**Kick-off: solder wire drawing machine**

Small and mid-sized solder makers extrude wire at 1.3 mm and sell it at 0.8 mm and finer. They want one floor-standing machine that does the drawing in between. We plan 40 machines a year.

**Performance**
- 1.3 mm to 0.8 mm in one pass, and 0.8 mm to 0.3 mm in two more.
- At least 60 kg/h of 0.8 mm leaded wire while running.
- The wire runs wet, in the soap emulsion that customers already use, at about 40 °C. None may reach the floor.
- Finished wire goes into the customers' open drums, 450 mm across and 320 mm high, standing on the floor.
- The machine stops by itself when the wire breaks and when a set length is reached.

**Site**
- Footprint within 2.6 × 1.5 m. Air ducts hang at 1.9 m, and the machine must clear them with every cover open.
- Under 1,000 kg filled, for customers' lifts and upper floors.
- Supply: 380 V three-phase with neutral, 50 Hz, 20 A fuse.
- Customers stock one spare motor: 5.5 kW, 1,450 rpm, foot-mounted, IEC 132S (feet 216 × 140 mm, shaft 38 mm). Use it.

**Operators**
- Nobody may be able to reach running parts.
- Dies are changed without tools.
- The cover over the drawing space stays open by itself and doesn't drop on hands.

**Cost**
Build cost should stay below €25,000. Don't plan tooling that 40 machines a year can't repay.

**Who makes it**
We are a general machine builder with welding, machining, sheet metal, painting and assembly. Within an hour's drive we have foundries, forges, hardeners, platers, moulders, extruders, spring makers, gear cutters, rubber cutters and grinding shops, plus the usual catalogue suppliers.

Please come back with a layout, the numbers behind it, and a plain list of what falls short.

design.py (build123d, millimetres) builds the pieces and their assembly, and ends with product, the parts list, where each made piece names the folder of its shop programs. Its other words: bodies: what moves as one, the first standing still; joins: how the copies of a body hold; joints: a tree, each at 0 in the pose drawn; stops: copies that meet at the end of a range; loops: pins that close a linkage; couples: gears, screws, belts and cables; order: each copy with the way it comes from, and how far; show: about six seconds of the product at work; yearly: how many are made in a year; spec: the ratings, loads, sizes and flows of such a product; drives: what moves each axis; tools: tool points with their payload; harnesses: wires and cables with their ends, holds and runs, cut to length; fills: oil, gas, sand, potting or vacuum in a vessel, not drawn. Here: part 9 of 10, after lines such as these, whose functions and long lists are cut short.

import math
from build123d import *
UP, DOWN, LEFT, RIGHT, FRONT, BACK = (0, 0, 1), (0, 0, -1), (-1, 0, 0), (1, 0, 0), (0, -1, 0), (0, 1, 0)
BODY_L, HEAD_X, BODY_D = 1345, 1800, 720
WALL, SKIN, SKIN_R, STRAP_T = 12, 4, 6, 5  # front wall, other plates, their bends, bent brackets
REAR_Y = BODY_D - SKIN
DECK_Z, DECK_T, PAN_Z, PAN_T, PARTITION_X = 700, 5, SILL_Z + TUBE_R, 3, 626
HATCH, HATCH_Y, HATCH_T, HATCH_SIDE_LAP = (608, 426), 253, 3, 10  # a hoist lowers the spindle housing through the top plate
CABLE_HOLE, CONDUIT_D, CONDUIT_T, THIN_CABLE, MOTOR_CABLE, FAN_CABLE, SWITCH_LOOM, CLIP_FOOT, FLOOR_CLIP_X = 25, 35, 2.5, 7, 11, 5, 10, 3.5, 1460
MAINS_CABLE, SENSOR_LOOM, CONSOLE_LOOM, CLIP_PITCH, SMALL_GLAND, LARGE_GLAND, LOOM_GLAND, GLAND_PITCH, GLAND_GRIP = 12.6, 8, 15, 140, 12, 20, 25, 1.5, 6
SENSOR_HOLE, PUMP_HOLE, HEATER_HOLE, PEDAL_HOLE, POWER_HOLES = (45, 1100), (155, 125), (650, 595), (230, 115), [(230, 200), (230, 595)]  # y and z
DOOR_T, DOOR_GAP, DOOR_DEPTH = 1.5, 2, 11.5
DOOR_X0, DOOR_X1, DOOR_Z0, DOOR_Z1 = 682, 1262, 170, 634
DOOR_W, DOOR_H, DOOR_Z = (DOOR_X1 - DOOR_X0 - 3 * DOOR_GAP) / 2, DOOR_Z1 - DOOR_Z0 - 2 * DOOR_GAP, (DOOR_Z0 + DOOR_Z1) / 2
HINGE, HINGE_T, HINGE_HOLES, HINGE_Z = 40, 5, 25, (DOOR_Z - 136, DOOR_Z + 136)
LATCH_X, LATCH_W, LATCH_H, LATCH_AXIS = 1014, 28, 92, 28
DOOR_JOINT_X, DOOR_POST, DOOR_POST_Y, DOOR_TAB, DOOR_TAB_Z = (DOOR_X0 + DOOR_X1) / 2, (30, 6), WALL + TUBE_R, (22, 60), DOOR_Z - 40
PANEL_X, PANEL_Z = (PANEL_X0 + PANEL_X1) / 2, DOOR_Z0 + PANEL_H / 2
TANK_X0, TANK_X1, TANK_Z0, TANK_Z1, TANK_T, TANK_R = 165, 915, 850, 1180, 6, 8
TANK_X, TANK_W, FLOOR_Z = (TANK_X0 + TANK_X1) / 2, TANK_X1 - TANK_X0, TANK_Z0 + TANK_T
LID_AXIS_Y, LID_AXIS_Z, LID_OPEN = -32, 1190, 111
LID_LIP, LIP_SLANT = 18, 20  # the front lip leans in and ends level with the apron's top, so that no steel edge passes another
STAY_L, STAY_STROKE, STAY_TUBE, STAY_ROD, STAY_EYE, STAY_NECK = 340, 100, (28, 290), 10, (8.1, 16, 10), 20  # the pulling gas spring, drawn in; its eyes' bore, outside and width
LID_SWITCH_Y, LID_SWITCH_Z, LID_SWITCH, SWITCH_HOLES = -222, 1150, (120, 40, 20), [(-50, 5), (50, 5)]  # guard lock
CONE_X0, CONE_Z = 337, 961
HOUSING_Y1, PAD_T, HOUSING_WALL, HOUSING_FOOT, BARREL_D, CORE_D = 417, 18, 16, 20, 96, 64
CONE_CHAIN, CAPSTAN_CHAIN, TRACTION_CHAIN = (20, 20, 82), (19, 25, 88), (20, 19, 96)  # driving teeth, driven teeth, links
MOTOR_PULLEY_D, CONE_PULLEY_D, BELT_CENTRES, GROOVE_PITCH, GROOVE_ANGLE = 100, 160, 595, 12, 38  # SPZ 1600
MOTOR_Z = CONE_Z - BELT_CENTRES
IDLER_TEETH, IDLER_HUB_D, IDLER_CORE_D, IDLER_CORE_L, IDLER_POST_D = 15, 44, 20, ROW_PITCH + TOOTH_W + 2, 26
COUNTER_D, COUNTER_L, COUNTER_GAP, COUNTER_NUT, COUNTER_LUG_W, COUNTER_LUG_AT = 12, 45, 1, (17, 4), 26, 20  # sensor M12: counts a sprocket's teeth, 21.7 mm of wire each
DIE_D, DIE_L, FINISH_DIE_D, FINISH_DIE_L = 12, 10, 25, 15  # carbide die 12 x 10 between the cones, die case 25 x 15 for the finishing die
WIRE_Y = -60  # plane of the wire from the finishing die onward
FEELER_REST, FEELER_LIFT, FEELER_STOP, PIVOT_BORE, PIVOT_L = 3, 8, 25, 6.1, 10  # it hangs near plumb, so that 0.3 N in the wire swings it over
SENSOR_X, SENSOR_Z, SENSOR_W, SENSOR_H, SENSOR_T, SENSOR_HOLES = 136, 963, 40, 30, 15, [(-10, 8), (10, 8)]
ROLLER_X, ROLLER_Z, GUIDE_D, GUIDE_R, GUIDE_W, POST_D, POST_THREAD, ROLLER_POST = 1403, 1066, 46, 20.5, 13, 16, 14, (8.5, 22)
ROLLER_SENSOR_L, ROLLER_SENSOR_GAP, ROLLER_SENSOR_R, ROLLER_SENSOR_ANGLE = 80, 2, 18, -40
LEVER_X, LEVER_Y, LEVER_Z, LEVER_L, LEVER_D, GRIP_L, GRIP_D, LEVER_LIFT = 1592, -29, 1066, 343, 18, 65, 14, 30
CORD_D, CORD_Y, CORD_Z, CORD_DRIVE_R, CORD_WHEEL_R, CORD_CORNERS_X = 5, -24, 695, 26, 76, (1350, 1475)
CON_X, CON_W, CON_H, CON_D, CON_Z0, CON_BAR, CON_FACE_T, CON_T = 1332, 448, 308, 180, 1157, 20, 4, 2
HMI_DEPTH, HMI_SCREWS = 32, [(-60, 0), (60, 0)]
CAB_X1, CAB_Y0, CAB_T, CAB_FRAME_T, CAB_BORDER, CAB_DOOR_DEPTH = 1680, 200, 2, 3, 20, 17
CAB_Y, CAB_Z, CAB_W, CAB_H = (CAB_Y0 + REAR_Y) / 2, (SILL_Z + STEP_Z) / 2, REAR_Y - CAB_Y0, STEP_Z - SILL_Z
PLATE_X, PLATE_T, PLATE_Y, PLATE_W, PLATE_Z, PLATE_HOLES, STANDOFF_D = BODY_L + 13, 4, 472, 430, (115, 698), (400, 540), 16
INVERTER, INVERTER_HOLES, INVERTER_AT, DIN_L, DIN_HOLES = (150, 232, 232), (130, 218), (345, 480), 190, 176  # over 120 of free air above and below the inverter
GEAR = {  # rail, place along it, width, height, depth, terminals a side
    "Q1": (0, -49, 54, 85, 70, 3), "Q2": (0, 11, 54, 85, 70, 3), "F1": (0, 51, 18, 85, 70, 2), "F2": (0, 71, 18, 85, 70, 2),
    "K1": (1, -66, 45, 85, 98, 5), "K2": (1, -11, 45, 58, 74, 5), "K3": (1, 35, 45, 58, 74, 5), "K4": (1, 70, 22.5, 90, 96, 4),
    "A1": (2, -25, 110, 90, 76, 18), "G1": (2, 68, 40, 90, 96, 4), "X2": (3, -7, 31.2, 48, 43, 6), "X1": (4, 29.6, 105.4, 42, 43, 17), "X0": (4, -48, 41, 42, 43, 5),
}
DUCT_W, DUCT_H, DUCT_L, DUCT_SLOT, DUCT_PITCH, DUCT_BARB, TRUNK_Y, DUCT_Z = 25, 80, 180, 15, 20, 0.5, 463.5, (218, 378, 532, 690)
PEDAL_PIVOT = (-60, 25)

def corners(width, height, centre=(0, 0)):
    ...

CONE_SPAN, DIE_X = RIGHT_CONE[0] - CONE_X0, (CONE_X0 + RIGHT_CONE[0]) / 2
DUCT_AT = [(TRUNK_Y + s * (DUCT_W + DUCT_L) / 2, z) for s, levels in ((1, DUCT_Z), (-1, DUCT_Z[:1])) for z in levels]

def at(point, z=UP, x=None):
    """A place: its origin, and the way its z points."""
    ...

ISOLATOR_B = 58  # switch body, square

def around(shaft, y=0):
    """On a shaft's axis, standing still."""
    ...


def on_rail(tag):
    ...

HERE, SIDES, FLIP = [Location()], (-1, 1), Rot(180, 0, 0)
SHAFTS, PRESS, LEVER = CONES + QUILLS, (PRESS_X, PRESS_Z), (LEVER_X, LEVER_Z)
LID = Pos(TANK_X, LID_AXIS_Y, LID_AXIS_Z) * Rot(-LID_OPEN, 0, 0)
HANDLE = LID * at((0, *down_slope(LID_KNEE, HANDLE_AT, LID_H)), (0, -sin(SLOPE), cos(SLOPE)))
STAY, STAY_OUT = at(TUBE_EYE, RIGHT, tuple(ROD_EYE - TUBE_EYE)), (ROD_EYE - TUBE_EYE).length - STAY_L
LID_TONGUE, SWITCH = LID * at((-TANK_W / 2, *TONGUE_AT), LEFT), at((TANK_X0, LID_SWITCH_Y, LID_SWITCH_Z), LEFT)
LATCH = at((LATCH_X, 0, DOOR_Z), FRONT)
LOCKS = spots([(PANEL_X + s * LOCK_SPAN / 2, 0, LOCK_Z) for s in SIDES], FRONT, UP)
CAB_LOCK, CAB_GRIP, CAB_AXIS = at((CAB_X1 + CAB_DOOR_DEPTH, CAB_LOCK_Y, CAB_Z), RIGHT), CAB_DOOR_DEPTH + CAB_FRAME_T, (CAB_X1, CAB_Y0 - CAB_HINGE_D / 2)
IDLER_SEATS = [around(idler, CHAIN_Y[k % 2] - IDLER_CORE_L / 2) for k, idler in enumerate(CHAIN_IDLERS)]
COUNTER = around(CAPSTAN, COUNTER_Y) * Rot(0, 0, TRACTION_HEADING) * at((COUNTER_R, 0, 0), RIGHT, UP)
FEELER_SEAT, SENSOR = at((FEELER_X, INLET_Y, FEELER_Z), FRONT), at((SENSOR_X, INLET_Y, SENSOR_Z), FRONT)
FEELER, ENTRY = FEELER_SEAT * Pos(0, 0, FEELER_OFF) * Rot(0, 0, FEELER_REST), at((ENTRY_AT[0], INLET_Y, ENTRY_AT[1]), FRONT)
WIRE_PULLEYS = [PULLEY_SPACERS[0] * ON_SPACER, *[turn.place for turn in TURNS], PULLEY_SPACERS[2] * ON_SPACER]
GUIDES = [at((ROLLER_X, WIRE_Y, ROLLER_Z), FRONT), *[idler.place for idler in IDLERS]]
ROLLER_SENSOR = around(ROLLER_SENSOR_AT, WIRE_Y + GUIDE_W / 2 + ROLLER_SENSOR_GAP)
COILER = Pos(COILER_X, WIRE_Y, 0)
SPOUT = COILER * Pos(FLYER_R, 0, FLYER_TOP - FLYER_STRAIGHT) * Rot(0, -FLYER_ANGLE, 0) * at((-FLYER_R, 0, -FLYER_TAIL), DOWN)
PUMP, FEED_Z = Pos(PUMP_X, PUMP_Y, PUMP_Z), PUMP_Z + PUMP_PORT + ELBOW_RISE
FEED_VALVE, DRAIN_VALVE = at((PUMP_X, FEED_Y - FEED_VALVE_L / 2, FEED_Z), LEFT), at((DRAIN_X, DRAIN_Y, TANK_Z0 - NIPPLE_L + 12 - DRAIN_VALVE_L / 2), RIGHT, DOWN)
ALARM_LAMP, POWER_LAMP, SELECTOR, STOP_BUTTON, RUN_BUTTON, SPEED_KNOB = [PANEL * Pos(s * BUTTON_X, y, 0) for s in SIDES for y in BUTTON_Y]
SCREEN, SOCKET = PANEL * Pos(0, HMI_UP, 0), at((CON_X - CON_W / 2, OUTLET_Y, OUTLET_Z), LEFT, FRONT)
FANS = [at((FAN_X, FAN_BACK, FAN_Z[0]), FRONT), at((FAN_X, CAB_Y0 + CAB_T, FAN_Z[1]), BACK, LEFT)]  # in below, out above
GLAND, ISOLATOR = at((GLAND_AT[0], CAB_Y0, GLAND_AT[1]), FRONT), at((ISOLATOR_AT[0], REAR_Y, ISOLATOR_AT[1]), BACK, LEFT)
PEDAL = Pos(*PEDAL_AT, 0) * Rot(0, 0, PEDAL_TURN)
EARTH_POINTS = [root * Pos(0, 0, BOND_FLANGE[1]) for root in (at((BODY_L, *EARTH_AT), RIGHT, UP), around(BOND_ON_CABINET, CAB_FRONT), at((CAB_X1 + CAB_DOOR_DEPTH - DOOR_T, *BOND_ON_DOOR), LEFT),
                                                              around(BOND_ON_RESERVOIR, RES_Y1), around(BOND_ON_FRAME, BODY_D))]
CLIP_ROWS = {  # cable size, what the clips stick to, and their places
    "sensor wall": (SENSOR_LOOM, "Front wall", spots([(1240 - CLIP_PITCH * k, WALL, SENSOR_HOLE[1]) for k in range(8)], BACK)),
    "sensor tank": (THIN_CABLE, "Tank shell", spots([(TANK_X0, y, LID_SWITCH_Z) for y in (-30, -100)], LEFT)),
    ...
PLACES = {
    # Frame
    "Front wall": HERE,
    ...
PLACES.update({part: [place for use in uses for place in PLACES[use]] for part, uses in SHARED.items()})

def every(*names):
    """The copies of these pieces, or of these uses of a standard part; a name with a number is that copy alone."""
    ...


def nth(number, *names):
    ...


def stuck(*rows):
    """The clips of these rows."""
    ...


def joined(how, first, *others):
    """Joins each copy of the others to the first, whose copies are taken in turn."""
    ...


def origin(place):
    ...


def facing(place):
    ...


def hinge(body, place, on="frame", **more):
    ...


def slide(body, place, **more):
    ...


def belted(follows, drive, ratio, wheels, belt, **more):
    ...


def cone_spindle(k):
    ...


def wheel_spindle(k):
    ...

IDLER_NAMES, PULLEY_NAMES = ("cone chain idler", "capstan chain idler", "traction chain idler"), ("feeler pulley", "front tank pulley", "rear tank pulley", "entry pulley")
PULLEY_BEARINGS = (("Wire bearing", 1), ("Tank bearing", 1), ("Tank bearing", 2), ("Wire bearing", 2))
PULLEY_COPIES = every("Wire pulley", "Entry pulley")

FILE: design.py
BODIES = {
    "frame": every("Front wall"),
    "motor": every("Motor shaft", "Motor pulley", "Motor set screw"),
    "left cone": cone_spindle(1) + every("Cone pulley"),
    "right cone": cone_spindle(2) + every("Take-off sprocket"),
    "capstan": wheel_spindle(1) + every("Capstan ring", "Capstan sprocket", "Relay sprocket", "Small key-5"),
    "traction wheel": wheel_spindle(2) + every("Traction ring", "Traction sprocket", "Cord pulley", "Cord set screw"),
    **{name: nth(k + 1, "Idler sprocket") for k, name in enumerate(IDLER_NAMES)},
    "coiler": every("Coiler pulley", "Coiler cap", "Coiler cap screw", "Coiler tube", "Spout eyelet", "Tube set screw", "Coiler bearing outer"),
    **{name: nth(k + 1, "Guide pulley", "Guide bearing outer", "Guide circlip") + every("Roller magnet") * (k == 0) for k, name in enumerate(("guide roller", "left idler", "right idler"))},
    "pressure lever": every("Lever shaft", "Lever hub", "Lever", "Lever lug", "Wheel axle", "Lever crank", "Lever magnet", "Crank pin", "Wheel bearing inner", "Wheel circlip"),
    "pressure wheel": every("Pressure hub", "Pressure tyre", "Pressure cap", "Wheel bearing outer"),
    "feeler": every("Feeler", "Feeler screw", "Pulley spacer-1", "Wire bearing inner-1"),
    **{name: [pulley, f"Wire circlip-{k}", f"{bearing} outer-{number}"] for k, (name, pulley, (bearing, number)) in enumerate(zip(PULLEY_NAMES, PULLEY_COPIES, PULLEY_BEARINGS), 1)},
    "lid": every("Lid", "Right cheek", "Left cheek", "Lid trim", "Lid rib", "Lid knuckle", "Lid handle", "Handle screw", "Lid tongue", "Tongue screw", "Tongue nut") + nth(1, "Stay washer", "Stay pin", "Stay nut"),
    "gas spring": every("Gas spring tube"),
    "gas spring rod": every("Gas spring rod"),
    "left door": every("Left door", "Door tab") + every("Door leaf")[:2] + every("Leaf screw")[:4] + every("Leaf nut")[:4],
    "right door": every("Right door", "Latch case", "Latch clamp") + every("Door leaf")[2:] + every("Leaf screw")[4:] + every("Leaf nut")[4:],
    "latch": every("Latch handle", "Latch cam"),
    "left lock": nth(1, "Panel lock plug", "Panel lock cam", "Lock keys"),
    "right lock": nth(2, "Panel lock plug", "Panel lock cam", "Lock keys"),
    "cabinet door": every("Cabinet door", "Door liner", "Door seal", "Bond stud-2", "Earth washer-3", "Earth nut-3", "Door knuckle", "Hinge pin", "Cabinet lock barrel", "Cabinet lock nut"),
    "cabinet lock": every("Cabinet lock plug", "Cabinet lock cam"),
    "pump": every("Pump rotor"),
    "feed valve": every("Feed valve handle"),
    "drain valve": every("Drain valve handle"),
    "lower fan": ["Fan rotor-1"],
    "upper fan": ["Fan rotor-2"],
    "main switch": every("Isolator knob"),
    "emergency stop": every("Stop head"),
    "run button": every("Run button"),
    "pump selector": every("Selector handle"),
    "speed knob": every("Pot shaft", "Speed knob"),
    "pedal": every("Pedal"),
}

JOINS = [
    # Welds: MAG fillets of 0.7 x the thinner wall. Tubes, pads and lifting beams are welded all round, tank and reservoir tight on both sides, deck and kerb oil-tight,
    # walls and cabinet in stitches of 40 every 150. Stainless steel, the console and the pulley posts are TIG welded; seams that show are dressed.
    # The earthing studs are stud welded, and the weld nuts tacked.
    *joined("weld", "Deck", "Belt kerb", "Drain nipple-2"),
    *joined("weld", "Rear wall", "Belt kerb"),
    *[join for rail in ("Rail-1", "Door rail") for join in joined("weld", rail, "Door post")],
    *joined("weld", "Left door", "Door tab"),
    *joined("weld", "Spray bar", "Spray bar end", "Nozzle", "Feed pipe"),
    *joined("weld", "Lever", "Lever hub", "Lever lug"),
    *joined("weld", "Lever shaft", "Lever crank"),
    *joined("weld", "Top plate", "Lid rest", "Oiler hanger"),
    *joined("weld", "Right side", "Standoff", "Earth stud"),
    *joined("weld", "Reservoir shell", "Weld nut", "Bond stud-3"),
    *joined("weld", "Front wall", "Lever stop", "Panel stop", "Left side", "Right side", "Top plate", "Deck", "Shelf", "Leg-1", "Leg-2", "Rail-1", "Door rail", "Partition", "Tank shell", "Tank back", "Console plinth"),
    *joined("weld", "Rear wall", "Bond stud-4", "Left side", "Right side", "Top plate", "Deck", "Leg-3", "Leg-4", "Rail-2", "Rail-3", "Partition"),
    *joined("weld", "Left side", "Shelf", "Wall union"),
    *joined("weld", "Right side", "Conduit", "Bulkhead", "Cabinet shell", "Cabinet back", "Cabinet frame"),
    *joined("weld", "Partition", "Conduit"),
    *joined("weld", "Leg", "Foot"),
    *[join for rail in ("Rail-1", "Door rail") for join in joined("weld", rail, "Leg-1", "Leg-2")],
    *[join for rail in ("Rail-2", "Rail-3") for join in joined("weld", rail, "Leg-3", "Leg-4")],
    *[join for rail in ("Rail-1", "Rail-2") for join in joined("weld", rail, "Base pan", "Motor bar")],
    *[join for rail in ("Door rail", "Rail-3") for join in joined("weld", rail, "Bearer")],
    *joined("weld", "Deck", "Bearer", "Housing pad", "Bulkhead", "Leg"),
    *joined("weld", "Top plate", "Left side", "Right side", "Bulkhead", "Console plinth"),
    *[join for wall in ("Front wall", "Rear wall") for join in joined("weld", wall, "Lifting beam")],
    *joined("weld", "Bulkhead", "Lifting beam-2", "Counter lug"),
    *[[stud, f"Motor bar-{k // 2 + 1}", "weld"] for k, stud in enumerate(every("Jack stud"))],
    *joined("weld", "Tank shell", "Tank back", "Hinge rail", "Tank rim", "Apron flange", "Front tank post", "Rear tank post", "Finishing ledge", "Drain nipple-1", "Large socket-1"),
    *joined("weld", "Tank back", "Hinge rail"),
    *joined("weld", "Console plinth", "Console rail-1", "Console face", "Console shell"),
    *joined("weld", "Console face-1", "Console rail", "Console stile"),
    *joined("weld", "Console shell", "Console face"),
    *[join for rail in every("Console rail") for join in joined("weld", rail, "Console stile")],
    *joined("weld", "Cabinet shell", "Cabinet back", "Cabinet frame", "Frame knuckle", "Bond stud-1"),
    *joined("weld", "Cabinet back", "Cabinet frame"),
    *joined("weld", "Cabinet door", "Door liner", "Door knuckle", "Bond stud-2"),
    *joined("weld", "Louvred panel", "Panel hook"),
    *joined("weld", "Lid", "Right cheek", "Left cheek", "Lid knuckle", "Lid rib"),
    *joined("weld", "Hatch cover", "Stay lug"),
    *joined("weld", "Nozzle", "Nozzle plate"),
    *joined("weld", "Lever lug", "Wheel axle"),
    *joined("weld", "Idler plate", "Left idler post", "Right idler post"),
    *joined("weld", "Reservoir shell", "Baffle", "Reservoir end", "Suction end", "Small socket-2", "Large socket-2"),
    *joined("weld", "Suction end", "Small socket-1"),
    *joined("rests", "Shelf", "Reservoir shell"),
    *joined("rests", "Die holder", "Die"),  # the wire's pull keeps them home in their seats
    *joined("rests", "Finishing holder", "Finishing die"),
    *joined("press", "Cone shaft", "Cone bearing inner"),
    *joined("press", "Wheel shaft", "Quill bearing inner"),
    *joined("press", "Guide pulley", "Guide bearing outer"),
    *[[f"{bearing} outer-{number}", pulley, "press"] for pulley, (bearing, number) in zip(PULLEY_COPIES, PULLEY_BEARINGS)],
    *joined("press", "Pressure hub", "Wheel bearing outer"),
    *joined("press", "Seal cap", "Lip seal"),
    *joined("press", "Wheel hub-1", "Capstan ring"),  # shrunk on at 150 degrees C
    *joined("press", "Wheel hub-2", "Traction ring"),  # shrunk on likewise
    *joined("press", "Housing pad", "Housing dowel"),
    *joined("press", "Front wall", "Lever bush"),
    *joined("press", "Lever shaft", "Crank pin"),
    *joined("press", "Inlet bracket", "Feeler stop"),
    *joined("press", "Pot shaft", "Speed knob"),
    # Medium thread-locker, which hand tools undo; it also goes on the set screws, pivots and pulley screws
    *joined("glue", "Wheel shaft", "Hub screw"),
    *[[bolt, shaft, "glue"] for bolt, shaft in zip(every("End bolt"), every("Cone shaft", "Wheel shaft", "Cone shaft"))],
    *joined("glue", "Lever crank", "Lever magnet"),
    *joined("glue", "Guide pulley-1", "Roller magnet"),
    *joined("glue", "Tank shell", "Eyelet", "Die seal"),
    *joined("glue", "Coiler tube", "Spout eyelet"),
    *joined("glue", "Door liner", "Door seal"),
    *joined("glue", "Lid", "Lid trim"),
    *joined("press", "Suction hose", "Suction tail", "Suction elbow"),  # all hoses stretch over their tails
    *joined("press", "Feed hose", "Feed tail", "Wall union"),
    *joined("press", "Link hose", "Wall union", "Hose tee"),
    *joined("press", "Spray hose", "Hose tee", "Feed pipe"),
    *joined("press", "Jet hose", "Hose tee", "Finishing jet"),
    *joined("press", "Return hose", "Overflow elbow"),
    *[join for line in ("Suction", "Feed", "Link", "Spray", "Jet", "Return") for join in joined("clamp", line + " hose", line + " clip")],
    *joined("glue", "Touch panel", "Touch screen"),
    *joined("glue", "Lamp body-1", "Alarm lens"),  # the lenses come fitted to their lamps
    *joined("glue", "Lamp body-2", "Power lens"),
    *joined("snap", "Selector head", "Selector contacts"),
    *[join for row, (_, host, _) in CLIP_ROWS.items() for join in joined("glue", host, *stuck(row))],
    *joined("snap", "Duct", "Duct lid"),
    *joined("snap", "Trunk duct", "Trunk lid"),
    *joined("snap", "DIN rail-1", "Drive breaker", "Pump breaker", "Line breaker"),
    *joined("snap", "DIN rail-2", "Drive contactor", "Small contactor", "Safety relay"),
    *joined("snap", "DIN rail-3", "Controller", "Power supply"),
    *joined("snap", "DIN rail-4", "Control terminals"),
    *joined("snap", "DIN rail-5", "Power terminals", "Mains terminals"),
]

JOINTS = [
    hinge("motor", around((CONE_X0, MOTOR_Z))),
    *[hinge(name, around(shaft)) for name, shaft in zip(("left cone", "right cone", "capstan", "traction wheel"), SHAFTS)],
    *[hinge(name, seat) for name, seat in zip(IDLER_NAMES, IDLER_SEATS)],
    hinge("coiler", COILER * Pos(0, 0, CORD_Z)),
    *[hinge(name, guide) for name, guide in zip(("guide roller", "left idler", "right idler"), GUIDES)],
    hinge("pressure lever", around(LEVER) * FLIP, range=[0, LEVER_LIFT], holds_by="hand"),
    hinge("pressure wheel", around(PRESS, WIRE_Y), "pressure lever"),
    hinge("feeler", FEELER, range=[0, FEELER_LIFT], holds_by="load"),
    hinge("feeler pulley", WIRE_PULLEYS[0], "feeler"),
    *[hinge(name, pulley) for name, pulley in zip(PULLEY_NAMES[1:], WIRE_PULLEYS[1:])],
    hinge("lid", at((TANK_X, LID_AXIS_Y, LID_AXIS_Z), RIGHT), range=[0, LID_OPEN]),
    hinge("gas spring", STAY),
    slide("gas spring rod", STAY * at((STAY_TUBE[1], 0, 0), RIGHT), on="gas spring", range=[-STAY_OUT, STAY_STROKE - STAY_OUT]),
    hinge("left door", at((DOOR_X0, -HINGE_T, DOOR_Z), DOWN), range=[0, 150], after={"latch": 90, "right door": 90}),
    hinge("right door", at((DOOR_X1, -HINGE_T, DOOR_Z)), range=[0, 180], after={"latch": 90}),
    hinge("latch", LATCH * Pos(0, LATCH_AXIS, 0), "right door", range=[0, 90], holds_by=["Latch handle-1", "Latch case-1"]),
    *[hinge(name, lock, range=[0, 90], holds_by=nth(k + 1, "Panel lock plug", "Panel lock barrel")) for k, (name, lock) in enumerate(zip(("left lock", "right lock"), LOCKS))],
    hinge("cabinet door", at((*CAB_AXIS, CAB_Z), DOWN), range=[0, 150], after={"cabinet lock": 90}),
    hinge("cabinet lock", CAB_LOCK, "cabinet door", range=[0, 90], holds_by=["Cabinet lock plug-1", "Cabinet lock barrel-1"]),
    hinge("pump", PUMP * at((0, 0, 0), RIGHT)),
    hinge("feed valve", FEED_VALVE, range=[0, 90], holds_by=["Feed valve handle-1", "Feed valve body-1"]),
    hinge("drain valve", DRAIN_VALVE * FLIP, range=[0, 90], holds_by=["Drain valve handle-1", "Drain valve body-1"]),
    *[hinge(name, fan) for name, fan in zip(("lower fan", "upper fan"), FANS)],
    hinge("main switch", ISOLATOR * FLIP, range=[0, 60], holds_by=["Isolator knob-1", "Isolator plate-1"]),
    slide("emergency stop", STOP_BUTTON * FLIP, range=[0, 5], holds_by=["Stop head-1", "Stop body-1"]),
    slide("run button", RUN_BUTTON * FLIP, range=[0, 4]),
    hinge("pump selector", SELECTOR * FLIP, range=[0, 90], holds_by=["Selector handle-1", "Selector head-1"]),
    hinge("speed knob", SPEED_KNOB * FLIP, range=[0, 300], holds_by=["Pot shaft-1", "Speed pot-1"]),
    hinge("pedal", PEDAL * at((0, *PEDAL_PIVOT), LEFT), range=[0, 4], holds_by=["Pedal-1", "Pedal base-1"]),  # its own spring brings it back up
]

STOPS = [
    {"joint": "lid", "at": 0, "between": ["Lid-1", "Buffer-1"]},
    {"joint": "lid", "at": LID_OPEN, "between": ["Right cheek-1", "Tank shell-1"]},
    {"joint": "pressure lever", "at": 0, "between": ["Pressure tyre-1", "Traction ring-1"]},
    {"joint": "pressure lever", "at": LEVER_LIFT, "between": ["Lever crank-1", "Lever stop-1"]},
    *[{"joint": "feeler", "at": end, "between": ["Feeler-1", "Feeler stop-1"]} for end in (0, FEELER_LIFT)],
    {"joint": "left door", "at": 0, "between": ["Left door-1", "Door catch-1"]},
    {"joint": "right door", "at": 0, "between": ["Right door-1", "Door catch-2"]},
    {"joint": "cabinet door", "at": 0, "between": ["Door seal-1", "Cabinet frame-1"]},
]

COUPLES = [
    belted("left cone", "motor", MOTOR_PULLEY_D / CONE_PULLEY_D, ["Cone pulley-1", "Motor pulley-1"], "V-belt-2"),
    belted("right cone", "left cone", CONE_CHAIN[0] / CONE_CHAIN[1], ["Cone sprocket-2", "Cone sprocket-1"], "Cone chain-1"),
    belted("capstan", "right cone", CAPSTAN_CHAIN[0] / CAPSTAN_CHAIN[1], ["Capstan sprocket-1", "Take-off sprocket-1"], "Capstan chain-1"),
    belted("traction wheel", "capstan", TRACTION_CHAIN[0] / TRACTION_CHAIN[1], ["Traction sprocket-1", "Relay sprocket-1"], "Traction chain-1"),
    belted("cone chain idler", "left cone", CONE_CHAIN[0] / IDLER_TEETH, ["Idler sprocket-1", "Cone sprocket-1"], "Cone chain-1"),
    belted("capstan chain idler", "right cone", CAPSTAN_CHAIN[0] / IDLER_TEETH, ["Idler sprocket-2", "Take-off sprocket-1"], "Capstan chain-1"),
    belted("traction chain idler", "capstan", TRACTION_CHAIN[0] / IDLER_TEETH, ["Idler sprocket-3", "Relay sprocket-1"], "Traction chain-1"),
    belted("coiler", "traction wheel", -CORD_DRIVE_R / CORD_WHEEL_R, ["Coiler pulley-1", "Cord pulley-1"], "Round belt-1"),
    belted("left idler", "traction wheel", -CORD_DRIVE_R / GUIDE_R, ["Guide pulley-2", "Cord pulley-1"], "Round belt-1"),
    belted("right idler", "traction wheel", CORD_DRIVE_R / GUIDE_R, ["Guide pulley-3", "Cord pulley-1"], "Round belt-1", crossed=True),  # the belt rises over the left idler and falls over this one, so they counter-rotate
    {"follows": "pressure wheel", "drive": "traction wheel", "between": ["Pressure tyre-1", "Traction ring-1"], "friction": True},
]


# ---------------------------------------------------------------- Order of assembly

def put(way, travel, *names):
    """These go in together."""
    return {"put": every(*names), "from": list(way), "travel": travel}


def led(moves, *names):
    """These go in by several moves, listed from their place outward."""
    return {"put": every(*names), "path": [list(move) for move in moves]}


def in_turn(way, travel, *names):
    return [put(way, travel, name) for name in names]


def one_by_one(way, travel, *names):
    return in_turn(way, travel, *every(*names))


def built_aside(name, way, travel, first, *steps, **more):
    return [{"group": name, "steps": [{"put": every(first)}, *steps]}, {"put": ["@" + name], "from": list(way), "travel": travel, **more}]


def laid(how, *names):
    return [{"put": [copy], "in_place": how} for copy in every(*names)]


def rings(bearing, *numbers):
    return [copy for k in numbers for copy in nth(k, bearing + " inner", bearing + " outer")]


ORDER = [
    # The weldment
    {"put": every("Foot")},
    *in_turn(UP, 700, "Leg", "Rail-1", "Rail-2", "Base pan", "Motor bar", "Jack stud", "Partition", "Door post", "Door rail", "Rail-3", "Bearer", "Deck", "Housing pad", "Belt kerb"), put(DOWN, 30, "Drain nipple-2"),
    put(LEFT, 200, "Left side"), put(LEFT, 220, "Wall union"), put(RIGHT, 750, "Conduit"), put(RIGHT, 100, "Right side"), put(UP, 450, "Bulkhead"), put(BACK, 320, "Counter lug"),
    *built_aside("front wall", FRONT, 50, "Front wall", put(BACK, 20, "Panel stop", "Lever stop")), *in_turn(BACK, 50, "Rear wall", "Bond stud-4"), put(UP, 50, "Lifting beam"),
    *built_aside("top plate", UP, 150, "Top plate", put(DOWN, 30, "Oiler hanger")), put(UP, 30, "Lid rest"), put(LEFT, 150, "Shelf"), put(RIGHT, 480, "Standoff", "Earth stud"),
    *in_turn(FRONT, 50, "Tank back", "Tank shell", "Apron flange"), *in_turn(UP, 350, "Front tank post", "Rear tank post", "Hinge rail", "Tank rim"), put(DOWN, 30, "Drain nipple-1"), put(LEFT, 30, "Large socket-1"), put(RIGHT, 30, "Finishing ledge"),
    put(UP, 50, "Console plinth"), *one_by_one(FRONT, 50, "Console rail", "Console stile"), *in_turn(UP, 350, "Console face", "Console shell"),
    put(RIGHT, 480, "Cabinet shell"), led([(0, 30, 0), (200, 0, 0)], "Bond stud-1"), *in_turn(RIGHT, 480, "Cabinet back", "Cabinet frame"),
    put(FRONT, 30, "Frame knuckle"), *[led([(30, 0, 0), (0, 0, 60), (400, 0, 0)], name) for name in nth(1, "Earth washer", "Earth nut")],
    *[led([(0, 30, 0), (200, 0, 0)], name) for name in nth(2, "Earth washer", "Earth nut")],  # earth nuts come off again for their leads
    *[step for name in ("Levelling nut", "Levelling screw") for step in (
        *[led([(0, 0, 20), (-150 * s, 0, 0), (0, -200, 0)], copy) for copy, s in zip(every(name), SIDES)], put(UP, 40, *every(name)[2:]))],
    # Glands, grommets and cable clips
    put(RIGHT, 400, *every("Wall grommet")[:2], "Narrow grommet-1"), put(LEFT, 30, "Sensor gland", "Small gland-1"),
    led([(0, 0, 80), (0, 500, 0)], "Loom gland", "Small gland-3"), led([(0, 0, 80), (-200, 0, 0), (0, 550, 0)], "Large gland"),
    led([(0, 0, -60), (200, 0, 0)], *stuck("signal ceiling")), led([(0, 0, 150), (30, 0, 0), (0, 200, 0)], *every("Wall grommet")[2:], "Narrow grommet-2"),
    led([(-40, 0, 0), (0, 0, 60), (0, -300, 0)], "Partition grommet-1"), led([(-40, 0, 0), (0, 0, -60), (0, -300, 0)], "Partition grommet-2", *stuck("motor bearer", "heater bearer")),
    led([(0, 0, 30), (0, -60, 0), (0, 0, 100), (0, -300, 0)], *stuck("pump pan", "pedal pan")), led([(120, 0, -60), (0, -520, 0)], *stuck("heater side")),
    led([(0, 30, 60), (400, 0, 0)], *stuck(*[row for row, (_, host, _) in CLIP_ROWS.items() if host == "Cabinet shell"])), led([(0, -40, 0), (400, 0, 0)], *stuck("switch back", "socket back")),
    led([(0, 40, 0), (0, 0, -100), (0, 750, 0)], *stuck("sensor wall")[3:]), led([(0, 40, 0), (285, 0, -250), (0, 750, 0)], *stuck("sensor wall")[:3], *stuck("socket top")),
    led([(0, 0, -250), (0, 600, 0)], *stuck("counter beam")), led([(0, 40, -80), (0, 750, 0)], *stuck("signal wall")),
    led([(0, -30, 0), (100, 0, -120), (0, 400, 0)], *stuck("socket bulkhead", "counter bulkhead")), put(BACK, 750, *stuck("loom wall")), led([(0, 0, 80), (0, 250, 0)], *stuck("socket step")),
    put(LEFT, 30, *stuck("sensor tank", "sensor side")), led([(80, 0, 0), (0, 120, 0)], *stuck("socket console")),
    # Cone spindles
    led([(0, 0, 10), (TANK_X - DIE_X, HATCH_Y - (WALL + HOUSING_Y1) / 2, 0), (0, 0, 900)], "Spindle housing"), *in_turn(UP, 60, "Housing washer", "Housing bolt", "Housing dowel"),
    put(FRONT, 900, "Cone shaft"), put(FRONT, 320, *rings("Cone bearing", 1, 2)), put(BACK, 350, *rings("Cone bearing", 3, 4)),
    *in_turn(FRONT, 300, "Cap O-ring", "Seal cap"), put(FRONT, 300, *every("Screw seal")[:8]), *in_turn(FRONT, 300, "Seal cap screw", "Lip seal", "Slinger", "Sleeve O-ring"), put(RIGHT, 20, "Cone key"), put(FRONT, 240, "Cone"),
    *in_turn(FRONT, 100, "End washer-5", "End washer-6", "End bolt-5", "End bolt-6"),
    *in_turn(BACK, 320, "Rear cap", "Rear cap screw", "Cone spacer"), put(RIGHT, 20, "Large key"),
    # Pressure lever
    put(FRONT, 50, "Lever bush"), {"group": "lever shaft", "steps": [{"put": every("Lever shaft")}, put(BACK, 40, "Lever crank"), put(RIGHT, 30, "Lever magnet")]},
    led([(0, 90, 0), (-95, 0, 0), (0, 700, 0)], "@lever shaft"),
    *built_aside("lever", FRONT, 100, "Lever hub", put(RIGHT, 30, "Lever"), put(DOWN, 30, "Lever lug"), put(FRONT, 30, "Wheel axle"), put(FRONT, 60, "Pressure hub", "Pressure tyre"),
                 *[put(FRONT, 50, *rings("Wheel bearing", k)) for k in (1, 2)], *in_turn(FRONT, 30, "Wheel circlip", "Pressure cap")),
    put(UP, 50, "Crank pin"),
    # Capstan and traction wheel
    *in_turn(FRONT, 650, "Quill", "Wheel shaft"), put(FRONT, 150, *rings("Quill bearing", 1, 2)), put(BACK, 350, *rings("Quill bearing", 3, 4)),
    *in_turn(FRONT, 150, "Quill flange", "Traction flange", "Quill screw", "Flange screw", "Wheel spacer-1", "Cord pulley"), put(facing(PLACES["Cord set screw"][0]), 30, "Cord set screw"), *in_turn(BACK, 320, "Quill circlip", "Quill spacer"),
    *[put(facing(place * Rot(0, 90, 0)), 20, key) for key, place in zip(every("Small key"), PLACES["Small key"])],
    *built_aside("capstan", FRONT, 100, "Wheel hub-1", put(FRONT, 60, "Capstan ring")), *built_aside("traction wheel", FRONT, 100, "Wheel hub-2", put(FRONT, 60, "Traction ring")),
    *in_turn(FRONT, 50, "Hub washer", "Hub screw"),
    # Motor, belts and chains
    *[led([[way * v for v in facing(COUNTER)], (0, 320, 0)], copy) for copy, way in (("Count sensor-1", 40), ("Sensor nut-1", -21), ("Sensor nut-2", 40))],
    put(UP, 120, *every("Jack nut")[:4]), put(UP, 60, "Motor plate"), put(UP, 60, *every("Jack nut")[4:]),
    put(BACK, 650, "Motor housing", "Motor cowl", "Motor shaft"), *[led([(0, 0, -48), (0, 130 * s, 0), (0, 0, 40), (0, 300 * s, 0)], *every("Motor bolt")[k::2]) for k, s in enumerate(SIDES)],
    *[led([(0, 0, 19), (40 * s, 0, 0), (0, 0, 60), (0, 550, 0)], *every(name)[2 * k:2 * k + 2]) for name in ("Motor washer", "Motor nut") for k, s in enumerate(SIDES)], put(BACK, 260, "Motor pulley"), put(UP, 30, "Motor set screw"),
    *[step for k, (length, number) in enumerate((("Short", 1), ("Long", 1), ("Short", 2)), 1) for step in (
        {"group": f"take-up {k}", "steps": [{"put": nth(k, "Take-up plate")}, put(FRONT, 20, f"Take-up nut-{k}"), put(BACK, 20, f"{length} take-up post-{number}"), put(BACK, 20, *nth(k, "Idler core", "Idler sprocket")),
                                            put(BACK, 20, f"Take-up washer-{k}"), put(BACK, 100, f"{length} take-up bolt-{number}")]},
        led([(0, 120, 0), (-100, 0, -30), (0, 250, 0)], f"@take-up {k}"))],
    led([(0, 120, 0), (-100, 0, 0), (0, 250, 0)], "Take-up screw"), *in_turn(BACK, 300, "Cone sprocket", "Relay sprocket", "Traction sprocket"), *laid("opened", "Cone chain"),
    led([(0, 70, 0), (0, 0, 19), (0, 250, 0)], "Belt shield"), *[led([(15 * s, 0, 0), (0, 0, 40), (0, 250, 0)], *every("Shield screw")[2 * k:2 * k + 2]) for k, s in enumerate(SIDES)],
    *in_turn(BACK, 300, "Cone pulley", "Take-off sprocket", "Capstan sprocket", "Wheel spacer-2"),
    put(BACK, 220, *every("End washer")[:4]), put(BACK, 220, *every("End bolt")[:4]),
    *laid("opened", "Capstan chain", "Traction chain"), *laid("wound", "V-belt"),  # the belts are laid on with the motor jacked up, then tensioned
    *[step for k, side in enumerate((1, -1, -1), 1) for step in (
        {"group": f"oiler {k}", "steps": [{"put": nth(k, "Oiler bracket")}, put(UP, 20, f"Chain oiler-{k}"), put(DOWN, 20, f"Oil brush-{k}")]},
        led([(0, 0, 8), (140 * side, 0, 0), (0, 130, 0), (0, 0, -80), (0, 200, 0)], f"@oiler {k}"))],
    *[led([(0, 100, 0), (0, 0, -60), (0, 200, 0)], name) for name in ("Oiler washer", "Oiler screw")],
    # Dies, spray bar and guides
    {"group": "die holder", "steps": [
        {"put": every("Die plate")}, put(FRONT, 30, "Die holder"), put(BACK, 100, "Holder screw"), *in_turn(facing(PLACES["End plate screw"][0]), 30, "Die end plate", "End plate screw")]},
    *[led([(0, -110, 0), (0, 0, 350)], name) for name in ("Die plate gasket", "@die holder")], put(FRONT, 500, *every("Screw seal")[8:]), put(FRONT, 500, "Die plate screw"),
    led([(-2 * DIE_L, 0, 0), (0, 0, 60), (0, -30, 0), (0, 0, 200)], "Die"),
    {"group": "spray bar", "steps": [
        {"put": every("Spray bar")}, *in_turn(LEFT, 20, *nth(1, "Spray bar end", "Spray bar plug")), *in_turn(RIGHT, 20, *nth(2, "Spray bar end", "Spray bar plug")),
        *in_turn(FRONT, 30, "Nozzle", "Nozzle plate"), put(BACK, 20, "Feed pipe")]},
    led([(0, -85, 0), (0, 0, 60), (0, -30, 0), (0, 0, 200)], "@spray bar"), led([(0, 0, 30), (0, -80, 0), (0, 0, 200)], "Spray set screw"),
    put(RIGHT, 40, "Die seal"), *built_aside("finishing holder", RIGHT, 50, "Finishing holder", put(UP, 30, "Finishing die")), put(UP, 30, "Finishing screw"),
    *[led([(0, -120, 0), (-60, 0, 0), (0, 0, 300)], name) for name in ("Jet seal", "Finishing jet")], led([(0, 60, 0), (-70, 0, 100), (0, 0, 200)], "Jet nut"),
    *in_turn(LEFT, 30, "Eyelet", "Inlet bracket", "Inlet screw"),

    *in_turn(FRONT, 30, "Feeler stop", "Feeler washer-1", "Feeler", "Feeler washer-2", "Feeler pivot", *every("Pulley spacer"), "Break sensor", "Sensor screw"),
    *[step for k, (pulley, screw) in enumerate(zip(WIRE_PULLEYS, every("Feeler screw", "Tank pulley screw", "Entry screw")), 1) for step in (
        {"group": f"wire pulley {k}", "steps": [{"put": [PULLEY_COPIES[k - 1]]}, put(facing(pulley), 20, *rings(*PULLEY_BEARINGS[k - 1])), put(facing(pulley), 20, f"Wire circlip-{k}")]},
        *[led([[40 * v for v in facing(pulley)], (-50, 0, 60), (0, 0, 300)], name) for name in (f"@wire pulley {k}", screw)])],
    put(BACK, 20, "Entry nut"),
    # Guide roller and coiler
    put(FRONT, 40, "Roller sensor"), led([(0, 40, 0), (60, 0, -30), (0, 750, 0)], "Sensor nut-3"), put(FRONT, 30, "Roller post"),
    *built_aside("idler plate", FRONT, 120, "Idler plate", *in_turn(FRONT, 30, "Left idler post", "Right idler post")), put(FRONT, 30, "Idler plate screw"),
    *[step for k, (guide, screw) in enumerate(zip(GUIDES, every("Roller screw", "Idler screw")))
      for step in [*built_aside(f"guide pulley {k + 1}", facing(guide), 30, f"Guide pulley-{k + 1}", put(facing(guide), 20, *rings("Guide bearing", k + 1)), put(facing(guide), 20, f"Guide circlip-{k + 1}"),
                                *[put(BACK, 10, "Roller magnet")] * (k == 0)), put(facing(guide), 90, screw)]],
    *in_turn(FRONT, 50, "Coiler bracket", "Bracket screw"),
    *built_aside("coiler", FRONT, 200, "Coiler spindle", put(DOWN, 40, "Coiler cap"), *[put(DOWN, 40, *rings("Coiler bearing", k)) for k in (1, 2)], *in_turn(DOWN, 40, "Coiler circlip", "Coiler pulley", "Coiler tube"),
                 put(UP, 30, "Coiler cap screw"), put(BACK, 20, "Tube set screw"), put(facing(SPOUT), 20, "Spout eyelet")),
    *in_turn(FRONT, 50, "Coiler clamp", "Clamp screw"), *laid("wound", "Round belt"),  # the belt is stretched over its pulleys
    # Lubricant circuit
    {"group": "reservoir", "steps": [
        {"put": every("Reservoir shell")}, led([(0, 0, -20), (320, 0, 0)], "Weld nut"), *in_turn(RIGHT, 200, "Baffle", "Reservoir end"),
        *in_turn(BACK, 50, "Small socket-2", "Large socket-2", "Bond stud-3"), *in_turn(LEFT, 50, "Suction end", "Small socket-1", "Suction elbow"),
        led([(20, 0, 0), (0, 0, 450)], "Strainer"), *in_turn(BACK, 50, "Drain plug", "Level gauge"), *[led([(0, -50, 0), (0, 0, 250)], name) for name in ("Gauge seal", "Gauge nut")],
        put(BACK, 400, "Heater"), put(BACK, 20, *stuck("heater reservoir")), *in_turn(UP, 30, "Reservoir lid", "Reservoir screw"),
        *in_turn(FRONT, 200, "Suction hose", "Suction clip-2", "Suction clip-1", "Suction tail"), put(FRONT, 50, "Pump head", "Pump motor", "Pump rotor")]},
    led([(0, 0, 120), (-400, 0, 0)], "@reservoir"), put(LEFT, 30, "Overflow elbow", "Small gland-2"), put(DOWN, 30, "Drain valve body", "Drain valve handle"),
    *[put(BACK, 40, *every(name)[3:]) for name in ("Earth washer", "Earth nut")], put(DOWN, 40, "Pump bolt"),
    *[led([(0, 0, 10), (0, 30 * s, 0), (0, 0, 150)], *every("Pump nut")[k::2]) for k, s in enumerate(SIDES)],
    put(UP, 30, "Feed elbow"), put(BACK, 20, "Feed valve body", "Feed valve handle"), put(BACK, 20, "Feed tail"),
    *laid("threaded", "Feed hose", "Link hose"), led([(40, 0, 0), (0, 0, 200)], "Hose tee"), *laid("threaded", "Spray hose", "Jet hose", "Return hose"),
    *[{"put": every(line + " clip"), "along": line + " hose-1"} for line in ("Feed", "Link", "Spray", "Jet", "Return")],
    # Cabinet
    *[led([(0, 40, 0), (300, 0, 0)], *nth(k, "Fan frame", "Fan rotor", "Fan leads")) for k in (1, 2)], *in_turn(FRONT, 60, "Fan guard", "Fan screw"), *[led([(0, 40, 0), (300, 0, 0)], name) for name in ("Inner guard", "Fan nut")],
    put(FRONT, 30, "Gland body", "Gland seal", "Gland dome"), led([(0, 60, 0), (400, 0, 0)], "Gland nut"),
    *in_turn(RIGHT, 350, "Mounting plate", "Plate screw", "DIN rail", "DIN screw"), *[led([(60, 0, 0), (300, 0, -30)], name) for name in ("Trunk duct", "Duct")],
    *in_turn(RIGHT, 350, "Duct screw", "Inverter", "Inverter screw"),
    *one_by_one(RIGHT, 350, "Drive breaker", "Pump breaker", "Line breaker", "Drive contactor", "Small contactor", "Safety relay", "Controller", "Power supply", "Control terminals", "Power terminals", "Mains terminals"),
    led([(0, -40, 0), (200, 0, 0)], "Isolator body", "Isolator terminals"), put(BACK, 40, "Isolator plate", "Isolator knob"), put(BACK, 40, "Isolator screw"),
    # Console
    put(LEFT, 40, "Outlet"), put(LEFT, 30, "Outlet screw"), led([(60, 0, 0), (0, 200, 0)], "Outlet nut"),
    *built_aside("control panel", FRONT, 100, "Control panel",
                 *[put(FRONT, 60, *parts) for parts in (("Touch panel", "Touch screen"), ("Lamp body-1", "Alarm lens", "Lamp terminals-1"), ("Lamp body-2", "Power lens", "Lamp terminals-2"),
                                                        ("Selector head", "Selector handle"), ("Stop body", "Stop head"), ("Run barrel", "Run button"))],
                 *in_turn(BACK, 60, "Touch clamp", "Yoke screw", "Lamp nut", "Selector nut", "Selector contacts", "Stop nut", "Stop contacts", "Run nut", "Run contacts"),
                 put(BACK, 40, "Speed pot", "Pot shaft"), *in_turn(FRONT, 30, "Pot nut", "Speed knob")),
    put(FRONT, 30, *every("Console screw")[:6]), put(BACK, 30, "Console back"), put(BACK, 30, *every("Console screw")[6:]),
    # Apron, lid, doors and covers
    *[led([(60, 0, 0), (250, 0, -20)], name) for name in ("Trunk lid", "Duct lid")],
    {"group": "cabinet door", "steps": [
        {"put": every("Cabinet door")}, *in_turn(LEFT, 30, "Bond stud-2", "Door liner"), put(FRONT, 30, "Door knuckle"), *in_turn(LEFT, 30, "Door seal", "Earth washer-3", "Earth nut-3"),
        put(RIGHT, 40, "Cabinet lock barrel", "Cabinet lock plug"), *in_turn(LEFT, 30, "Cabinet lock nut", "Cabinet lock cam")]},
    {**led([(0, -15, 0), (150, 0, 0)], "@cabinet door"), "turn": {"at": [CAB_X1, REAR_Y - CAB_BORDER, CAB_Z], "axis": UP, "angle": 1.5}}, put(UP, 60, "Hinge pin"),
    *in_turn(FRONT, 50, "Apron gasket", "Apron", "Apron screw"), *in_turn(UP, 30, "Hinge block", "Block screw"), put(facing(PLACES["Buffer"][0]), 30, "Buffer"),
    *in_turn(LEFT, 30, "Lid switch", "Switch screw"), *built_aside("hatch cover", UP, 50, "Hatch cover", put(UP, 30, "Stay lug")), put(UP, 30, "Hatch screw"),
    *built_aside("lid", UP, 50, "Lid", put(RIGHT, 30, "Right cheek"), put(LEFT, 30, "Left cheek"), put(DOWN, 30, "Lid knuckle"), put(facing(LID), 30, "Lid rib"), put(facing(HANDLE * Rot(LIP_SLANT, 0, 0) * FLIP), 30, "Lid trim"),
                 put(facing(HANDLE), 30, "Lid handle"), put(facing(HANDLE * FLIP), 30, "Handle screw"), *in_turn(LEFT, 30, "Lid tongue", "Tongue screw"), put(RIGHT, 30, "Tongue nut")),
    put(LEFT, 50, "Lid pivot-1"), put(RIGHT, 50, "Lid pivot-2"),
    put(RIGHT, 30, "Stay washer"), put(RIGHT, 50, "Gas spring tube", "Gas spring rod"), put(RIGHT, 40, "Stay pin"), put(LEFT, 30, "Stay nut"),
    *built_aside("louvred panel", FRONT, 60, "Louvred panel", put(BACK, 20, "Panel hook"), turn={"at": [PANEL_X, 0, DOOR_Z0], "axis": RIGHT, "angle": 35}),
    *[put(FRONT, 30, *nth(k, "Panel lock barrel", "Panel lock plug")) for k in (1, 2)], put(BACK, 20, "Panel lock nut"),
    led([(0, 50, 0), (0, 0, -30), (0, 700, 0)], "Panel lock cam"), put(FRONT, 30, "Lock keys"),  # the locks are fitted on the bench, and turned shut once the panel is in
    led([(0, 0, -90), (-110, 0, 0), (0, -250, 0)], "Catch bottle"), *in_turn(DOWN, 30, "Door catch", "Catch screw"), led([(0, 30, 0), (100, 0, 50), (0, -150, 0)], "Pedal gland"),
    *built_aside("right door", FRONT, 50, "Right door", *[put(FRONT, 20, *nth(k, "Fixed leaf", "Door leaf")) for k in (3, 4)], put(FRONT, 20, *every("Leaf screw")[4:]), put(BACK, 20, *every("Leaf nut")[4:]),
                 put(FRONT, 30, "Latch case", "Latch handle"), put(BACK, 30, "Latch clamp")),
    put(FRONT, 30, *every("Hinge screw")[4:]), led([(0, 40, 0), (-200, 0, 0), (0, -120, 0)], "Latch cam"),
    {"group": "left door", "steps": [
        {"put": every("Left door")}, put(BACK, 20, "Door tab"), *[put(FRONT, 20, *nth(k, "Fixed leaf", "Door leaf")) for k in (1, 2)], put(FRONT, 20, *every("Leaf screw")[:4]), put(BACK, 20, *every("Leaf nut")[:4])]},
    {**led([(-DOOR_TAB[0], 0, 0), (0, -60, 0)], "@left door"), "turn": {"at": [DOOR_JOINT_X, DOOR_DEPTH, DOOR_Z], "axis": UP, "angle": 5}}, put(FRONT, 30, *every("Hinge screw")[:4]),
    *in_turn(BACK, 30, "Chain cover", "Motor cover", "Cover screw"),
    put(UP, 40, "Eye bolt"), put(UP, 80, "Pedal base", "Pedal"),
]


# ---------------------------------------------------------------- Electrics
#   230 V from the C6, 30 mA residual-current breakers F1 (heater) and F2 (fans, service socket, 24 V supply); 24 V, 2.5 A from G1, its 0 V earthed at X2.
#   The rails bond all earth terminals, and flexible leads the cabinet's door and the reservoir. Two wires on one terminal share a twin ferrule.
# Main motor, 11.4 A: breaker Q1, contactor K1, inverter, screened 4 x 2.5 through the upper conduit.
# Pump, 1 A: motor breaker Q2, contactor K2, 4 x 1 through the lower conduit.
# Heater, 4.3 A: F1, contactor K3, its own thermostat and cut-out, 3 x 1 through the upper conduit.
# Service socket, 6 A at most: 3 x 1 from X1, through the head into the console. Its earth contact is the one on its centre line.
# Fans, 0.1 A each: 3 x 0.5 to X1. Pedal (jog): 3 x 0.75 through the storage bay to terminals X2.
# Emergency stop: two channels to the safety relay K4, which drops K1, K2 and K3. A1 sees it, and starts nothing again until the run button is pressed.
# Run button, pump selector, lid switch (lid open: jogging only) and break sensor: inputs of the controller A1.
# Lid lock, 0.3 A: locked by its spring. Its solenoid is fed through A1, once the count sensor has been still for a second, and the inverter's standstill relay in series.
# Count sensor, 230 Hz at full speed: fast input of A1, which takes the capstan's speed from it.
# Roller sensor, 89 Hz at full speed: fast input of A1. Only finished wire turns the guide roller, so A1 counts the length from it, and stops when the drum is full.
# Both have M12 plugs to IEC 60947-5-2: 1 is +24 V, 3 is 0 V, 4 is the output.
# Wire break: A1 stops the drive and lights the alarm when the roller falls a tenth behind the capstan (a break at any die, or at the capstan), or the inlet's feeler drops.
# A1's relay outputs follow their commons: 1 (safe 24 V), 4 (+24 V) and 7 (the inverter's common).
# A1 runs the drive, other than by jogging, only while the pump is on.
# Buttons, lamps, sensors and the touch panel's 24 V share one loom through the head.
# Speed knob to the inverter's analogue input, and touch panel to A1 by RS-485: two screened cables on a way of their own.

GEAR_COPY = dict(zip(GEAR, every("Drive breaker", "Pump breaker", "Line breaker", "Drive contactor", "Small contactor", "Safety relay", "Controller", "Power supply", "Control terminals", "Power terminals", "Mains terminals")))
PHASES, TRUNK_X = (1, 2, 3), PLATE_X + PLATE_T + DUCT_H / 2


def lead(copy, place, by="lead"):
    return {"on": copy, "by": by, "at": origin(place), "out": facing(place)}


def ferrules(copy, out, pins):
    """Wire ends at these places, by pin number."""
    points = {str(pin): origin(place) for pin, place in dict(pins).items()}
    return {"on": copy, "by": "ferrule", "at": [sum(v) / len(points) for v in zip(*points.values())], "out": out, "pins": points}


def gear_end(tag, side, pins):
    *_, width, height, depth, poles = GEAR[tag]
    return ferrules(GEAR_COPY[tag], (0, 0, side), {pin: on_rail(tag) * Pos((pin - (poles + 1) / 2) * width / poles, side * height / 2, 0.72 * depth - 12) for pin in pins})


def inverter_end(first, pitch, count, height):
    return ferrules("Inverter-1", DOWN, {k + 1: PLACES["Inverter"][0] * Pos(first + k * pitch, 16 - INVERTER[1] / 2, height) for k in range(count)})


def rear_end(copy, place, depth, points):
    return ferrules(copy, facing(place * FLIP), enumerate([place * Pos(*p, -depth) for p in points], 1))


def switch_end(side):
    return ferrules("Isolator body-1", (-side, 0, 0), enumerate([ISOLATOR * Pos(side * ISOLATOR_B / 2, y, z) for y, z in ((14.5, -30.4), (-14.5, -30.4), (-14.5, -43.2))], 1))


def earth_ring(stud, point, out):
    return {"on": stud, "by": "ring M6", "at": origin(point), "out": out, "row": facing(point)}


def net(name, wire, amps, *pins):
    """Wires from each of these pins to the next."""
    return [[name, a, b, wire, amps] for a, b in zip(pins, pins[1:])]


def signal(name, *pins):
    """24 V wires, insulated for the mains wires whose ducts they share."""
    return net(name, "0.5 mm2 600 V white" if name == "0V" else "0.5 mm2 600 V red", 0.3, *pins)


PANEL_WIRES = [wire for wires in (
    *[net(f"L{k}", "6 mm2 black", 17, f"X0 top.{k}", f"switch in.{k}") for k in PHASES],
    *[net(f"Switched L{k}", "6 mm2 black", 17, f"switch out.{k}", f"Q1 top.{k}") for k in PHASES],
    *[net(f"Switched L{k}", "4 mm2 black", 7, f"Q1 top.{k}", f"Q2 top.{k}", *[f"F{k} top.1"] * (k < 3)) for k in PHASES],
    *[net(f"Drive L{k}", "4 mm2 black", 11.4, f"Q1 low.{k}", f"K1 top.{k}") + net(f"Inverter L{k}", "4 mm2 black", 11.4, f"K1 low.{k}", f"inverter in.{k}") for k in PHASES],
    *[net(f"Pump L{k}", "1.5 mm2 black", 1, f"Q2 low.{k}", f"K2 top.{k}") + net(f"Pump {phase}", "1.5 mm2 black", 1, f"K2 low.{k}", f"X1 top pump.{k}") for k, phase in zip(PHASES, "UVW")],
    net("Heater feed", "1.5 mm2 black", 4.3, "F1 low.1", "K3 top.1"), net("Heater L", "1.5 mm2 black", 4.3, "K3 low.1", "X1 top heater.5"),
    net("Auxiliary L", "1.5 mm2 brown", 6, "F2 low.1", "G1 top.1", "X1 top lower fan.9", "X1 top upper fan.12", "X1 top socket.15"),
    net("N", "2.5 mm2 blue", 6.3, "X0 top.4", "F1 top.2", "F2 top.2"), net("Heater N", "1.5 mm2 blue", 4.3, "F1 low.2", "X1 top heater.6"),
    net("Auxiliary N", "1.5 mm2 blue", 6, "F2 low.2", "G1 top.2", "X1 top lower fan.10", "X1 top upper fan.13", "X1 top socket.16"),
    net("PE", "4 mm2 green-yellow", 0, "X0 top.5", "earth.1", "inverter in.4"),
    net("PE", "1.5 mm2 green-yellow", 0, "X0 top.5", "X1 top pump.4", "X1 top heater.7", "X1 top lower fan.11", "X1 top upper fan.14", "X1 top socket.17", "G1 top.3", "X2 top.3"),
    signal("+24V", "lid switch.1", "A1 top.1", "G1 low.1", "K4 top.1", "A1 low.4", "K4 top.4", "roller sensor.1"), signal("+24V", "break sensor.1", "X2 top.1", "G1 low.2", "screen.1", "power lamp.1", "selector.1", "run button.1", "count sensor.1"),
    signal("0V", "lid switch.4", "X2 top.4", "A1 top.2", "G1 low.3", "K4 low.1", "K3 low.5", "K2 low.5", "K1 low.5", "roller sensor.3"), signal("0V", "break sensor.2", "G1 low.4", "screen.2", "power lamp.2", "alarm lamp.2", "count sensor.3"),
    signal("Stop 1 out", "K4 top.2", "stop button.1"), signal("Stop 1 back", "stop button.2", "K4 low.2"), signal("Stop 2 out", "K4 top.3", "stop button.3"), signal("Stop 2 back", "stop button.4", "K4 low.3"),
    signal("Safe 24V", "K1 top.5", "K4 low.4", "A1 low.1", "A1 top.9"), signal("Pump on", "A1 low.2", "K2 top.5"), signal("Heater on", "A1 low.3", "K3 top.5"), signal("Alarm", "A1 low.5", "alarm lamp.1"),
    signal("Jog", "X2 top.2", "A1 top.3"), signal("Run", "run button.2", "A1 top.4"), signal("Pump wanted", "selector.2", "A1 top.5"), signal("Lid shut", "lid switch.2", "A1 top.6"), signal("Wire whole", "break sensor.3", "A1 top.7"),
    signal("Count", "count sensor.4", "A1 top.8"), signal("Wire running", "roller sensor.4", "A1 top.10"), signal("Cones still", "A1 low.6", "inverter control.4"), signal("Lid release", "inverter control.5", "lid switch.3"),
    *[signal(name, f"A1 low.{k + 6}", f"inverter control.{k}") for k, name in enumerate(("Drive common", "Drive run", "Drive jog"), 1)],
) for wire in wires]


def pins_used(end):
    return sorted({int(pin.split(".")[1]) for wire in PANEL_WIRES for pin in wire[1:3] if pin.split(".")[0] == end})


GEAR_ENDS = {end: gear_end(end[:2], 1 if "top" in end else -1, pins_used(end)) for end in sorted({pin.split(".")[0] for wire in PANEL_WIRES for pin in wire[1:3] if pin[:2] in GEAR})}
PANEL_ENDS = {
    **GEAR_ENDS, "switch in": switch_end(1), "switch out": switch_end(-1), "inverter in": inverter_end(-5, 10, 4, 180), "inverter control": inverter_end(41, 4, 5, 180),
    "earth": earth_ring("Earth stud-1", EARTH_POINTS[0], FRONT),
    "alarm lamp": rear_end("Lamp terminals-1", ALARM_LAMP, 37, [(-6, 0), (6, 0)]), "power lamp": rear_end("Lamp terminals-2", POWER_LAMP, 37, [(-6, 0), (6, 0)]),
    "selector": rear_end("Selector contacts-1", SELECTOR, 45, [(0, -15), (0, 15)]), "run button": rear_end("Run contacts-1", RUN_BUTTON, 52, [(-10, -15), (-10, 15)]),
    "stop button": rear_end("Stop contacts-1", STOP_BUTTON, 47, corners(20, 28)), "screen": rear_end("Touch panel-1", SCREEN, HMI_DEPTH, [(5 * k, -50) for k in range(4)]),
    "count sensor": {**lead("Count sensor-1", COUNTER * Pos(0, 0, COUNTER_L), "M12 4"), "fitted_in_place": True},  # a plug with screw terminals
    "roller sensor": {**lead("Roller sensor-1", ROLLER_SENSOR * Pos(0, 0, ROLLER_SENSOR_L), "M12 4"), "fitted_in_place": True},
    "lid switch": lead("Lid switch-1", SWITCH * at((LID_SWITCH[0] / 2, 0, LID_SWITCH[2] / 2), RIGHT)), "break sensor": lead("Break sensor-1", SENSOR * at((0, 4 - SENSOR_H / 2, 0), DOWN)),
}
FORKS = {**{f"trunk {k + 1}": [TRUNK_X, TRUNK_Y, z] for k, z in enumerate(DUCT_Z)}, "head": [CON_X, CON_D / 2, 1040], "console": [CON_X, 120, CON_Z0 + 60], "inlet": [TANK_X0 - 75, 30, SENSOR_HOLE[1]]}


def clips(*rows):
    return {f"{row} {k}": {"by": copy, "at": origin(place * Pos(0, 0, CLIP_FOOT + CLIP_ROWS[row][0] / 2)), "along": facing(place * Rot(0, 90, 0))}
            for row in rows for k, (copy, place) in enumerate(zip(stuck(row), CLIP_ROWS[row][2]), 1)}


def gland_hold(name, number=1):
    place = PLACES[name][number - 1]
    return {"by": f"{name}-{number}", "at": origin(place * Pos(0, 0, GLAND_GRIP)), "along": facing(place)}


def clipped(row):
    """The clips of a row in turn, with the free lengths between them."""
    places = [place.position for place in CLIP_ROWS[row][2]]
    return [f"{row} 1", *[part for k, (a, b) in enumerate(zip(places, places[1:]), 2) for part in (round((b - a).length + 1), f"{row} {k}")]]


PANEL_HOLDS = {**{name: {"at": point, "along": LEFT if name == "inlet" else UP} for name, point in FORKS.items()}, "loom gland": gland_hold("Loom gland"), "sensor gland": gland_hold("Sensor gland"),
               **clips("sensor wall", "sensor tank", "sensor side", "counter bulkhead", "counter beam", "loom wall", "switch back")}


def dressed(start, points, end, **more):
    """A run that is bent by hand along these points."""
    way = [PANEL_HOLDS[start]["at"], *points, {**PANEL_HOLDS, **PANEL_ENDS}[end]["at"]]
    return {"via": [start, round(sum(map(math.dist, way, way[1:])) - 3 * len(points)), *points, end], "dressed": True, **more}


def ducted(end):
    """From the trunk along the nearest duct, and out through the slot before the terminals."""
    x, y, z = PANEL_ENDS[end]["at"]
    k, (middle, level) = min(enumerate(DUCT_AT), key=lambda duct: math.dist(duct[1], (y, z)))
    slot, lane, side = middle + DUCT_PITCH * round((y - middle) / DUCT_PITCH), min(x, TRUNK_X + 30), math.copysign(1, z - level)
    fork, points = f"trunk {DUCT_Z.index(level) + 1}", [[lane, TRUNK_Y + math.copysign(DUCT_W, middle - TRUNK_Y), level], [lane, slot, level]]
    if x > lane:
        return dressed(fork, [*points, [lane, slot, level + 30 * side], [x, y, level + 30 * side]], end, cover="ties")
    return dressed(fork, points, end, **{"in": f"Duct-{k + 1}"})


def cable(name, kind, d, cores, unit_end, cabinet_end, holds, *via):
    return {"name": name, "ends": {"unit": unit_end, "cabinet": cabinet_end}, "holds": holds, "runs": [["unit", *via, "cabinet"]],
            "cables": [{"kind": kind, "d": d, "from": "unit", "to": "cabinet", "cores": [[net_name, str(k), pin, *rest] for k, (pin, (net_name, *rest)) in enumerate(zip(cabinet_end["pins"], cores), 1)]}]}


def screened(kind, d, start, end, *nets):
    return {"kind": kind, "d": d, "from": start, "to": end, "cores": [[name, str(k), str(k), colour, 0.01] for k, (name, colour) in enumerate(zip(nets, ("white", "brown", "green")), 1)]}


def three_phase(nets, amps):
    return [(name, colour, amps) for name, colour in zip(nets, ("brown", "black", "grey"))]


def through_conduit(k, aside=0):
    return [[x, POWER_HOLES[k][0] + aside, POWER_HOLES[k][1]] for x in (PARTITION_X - 15, PARTITION_X + 30, BODY_L - 30, BODY_L + 15)]


EARTH = ("PE", "green-yellow")
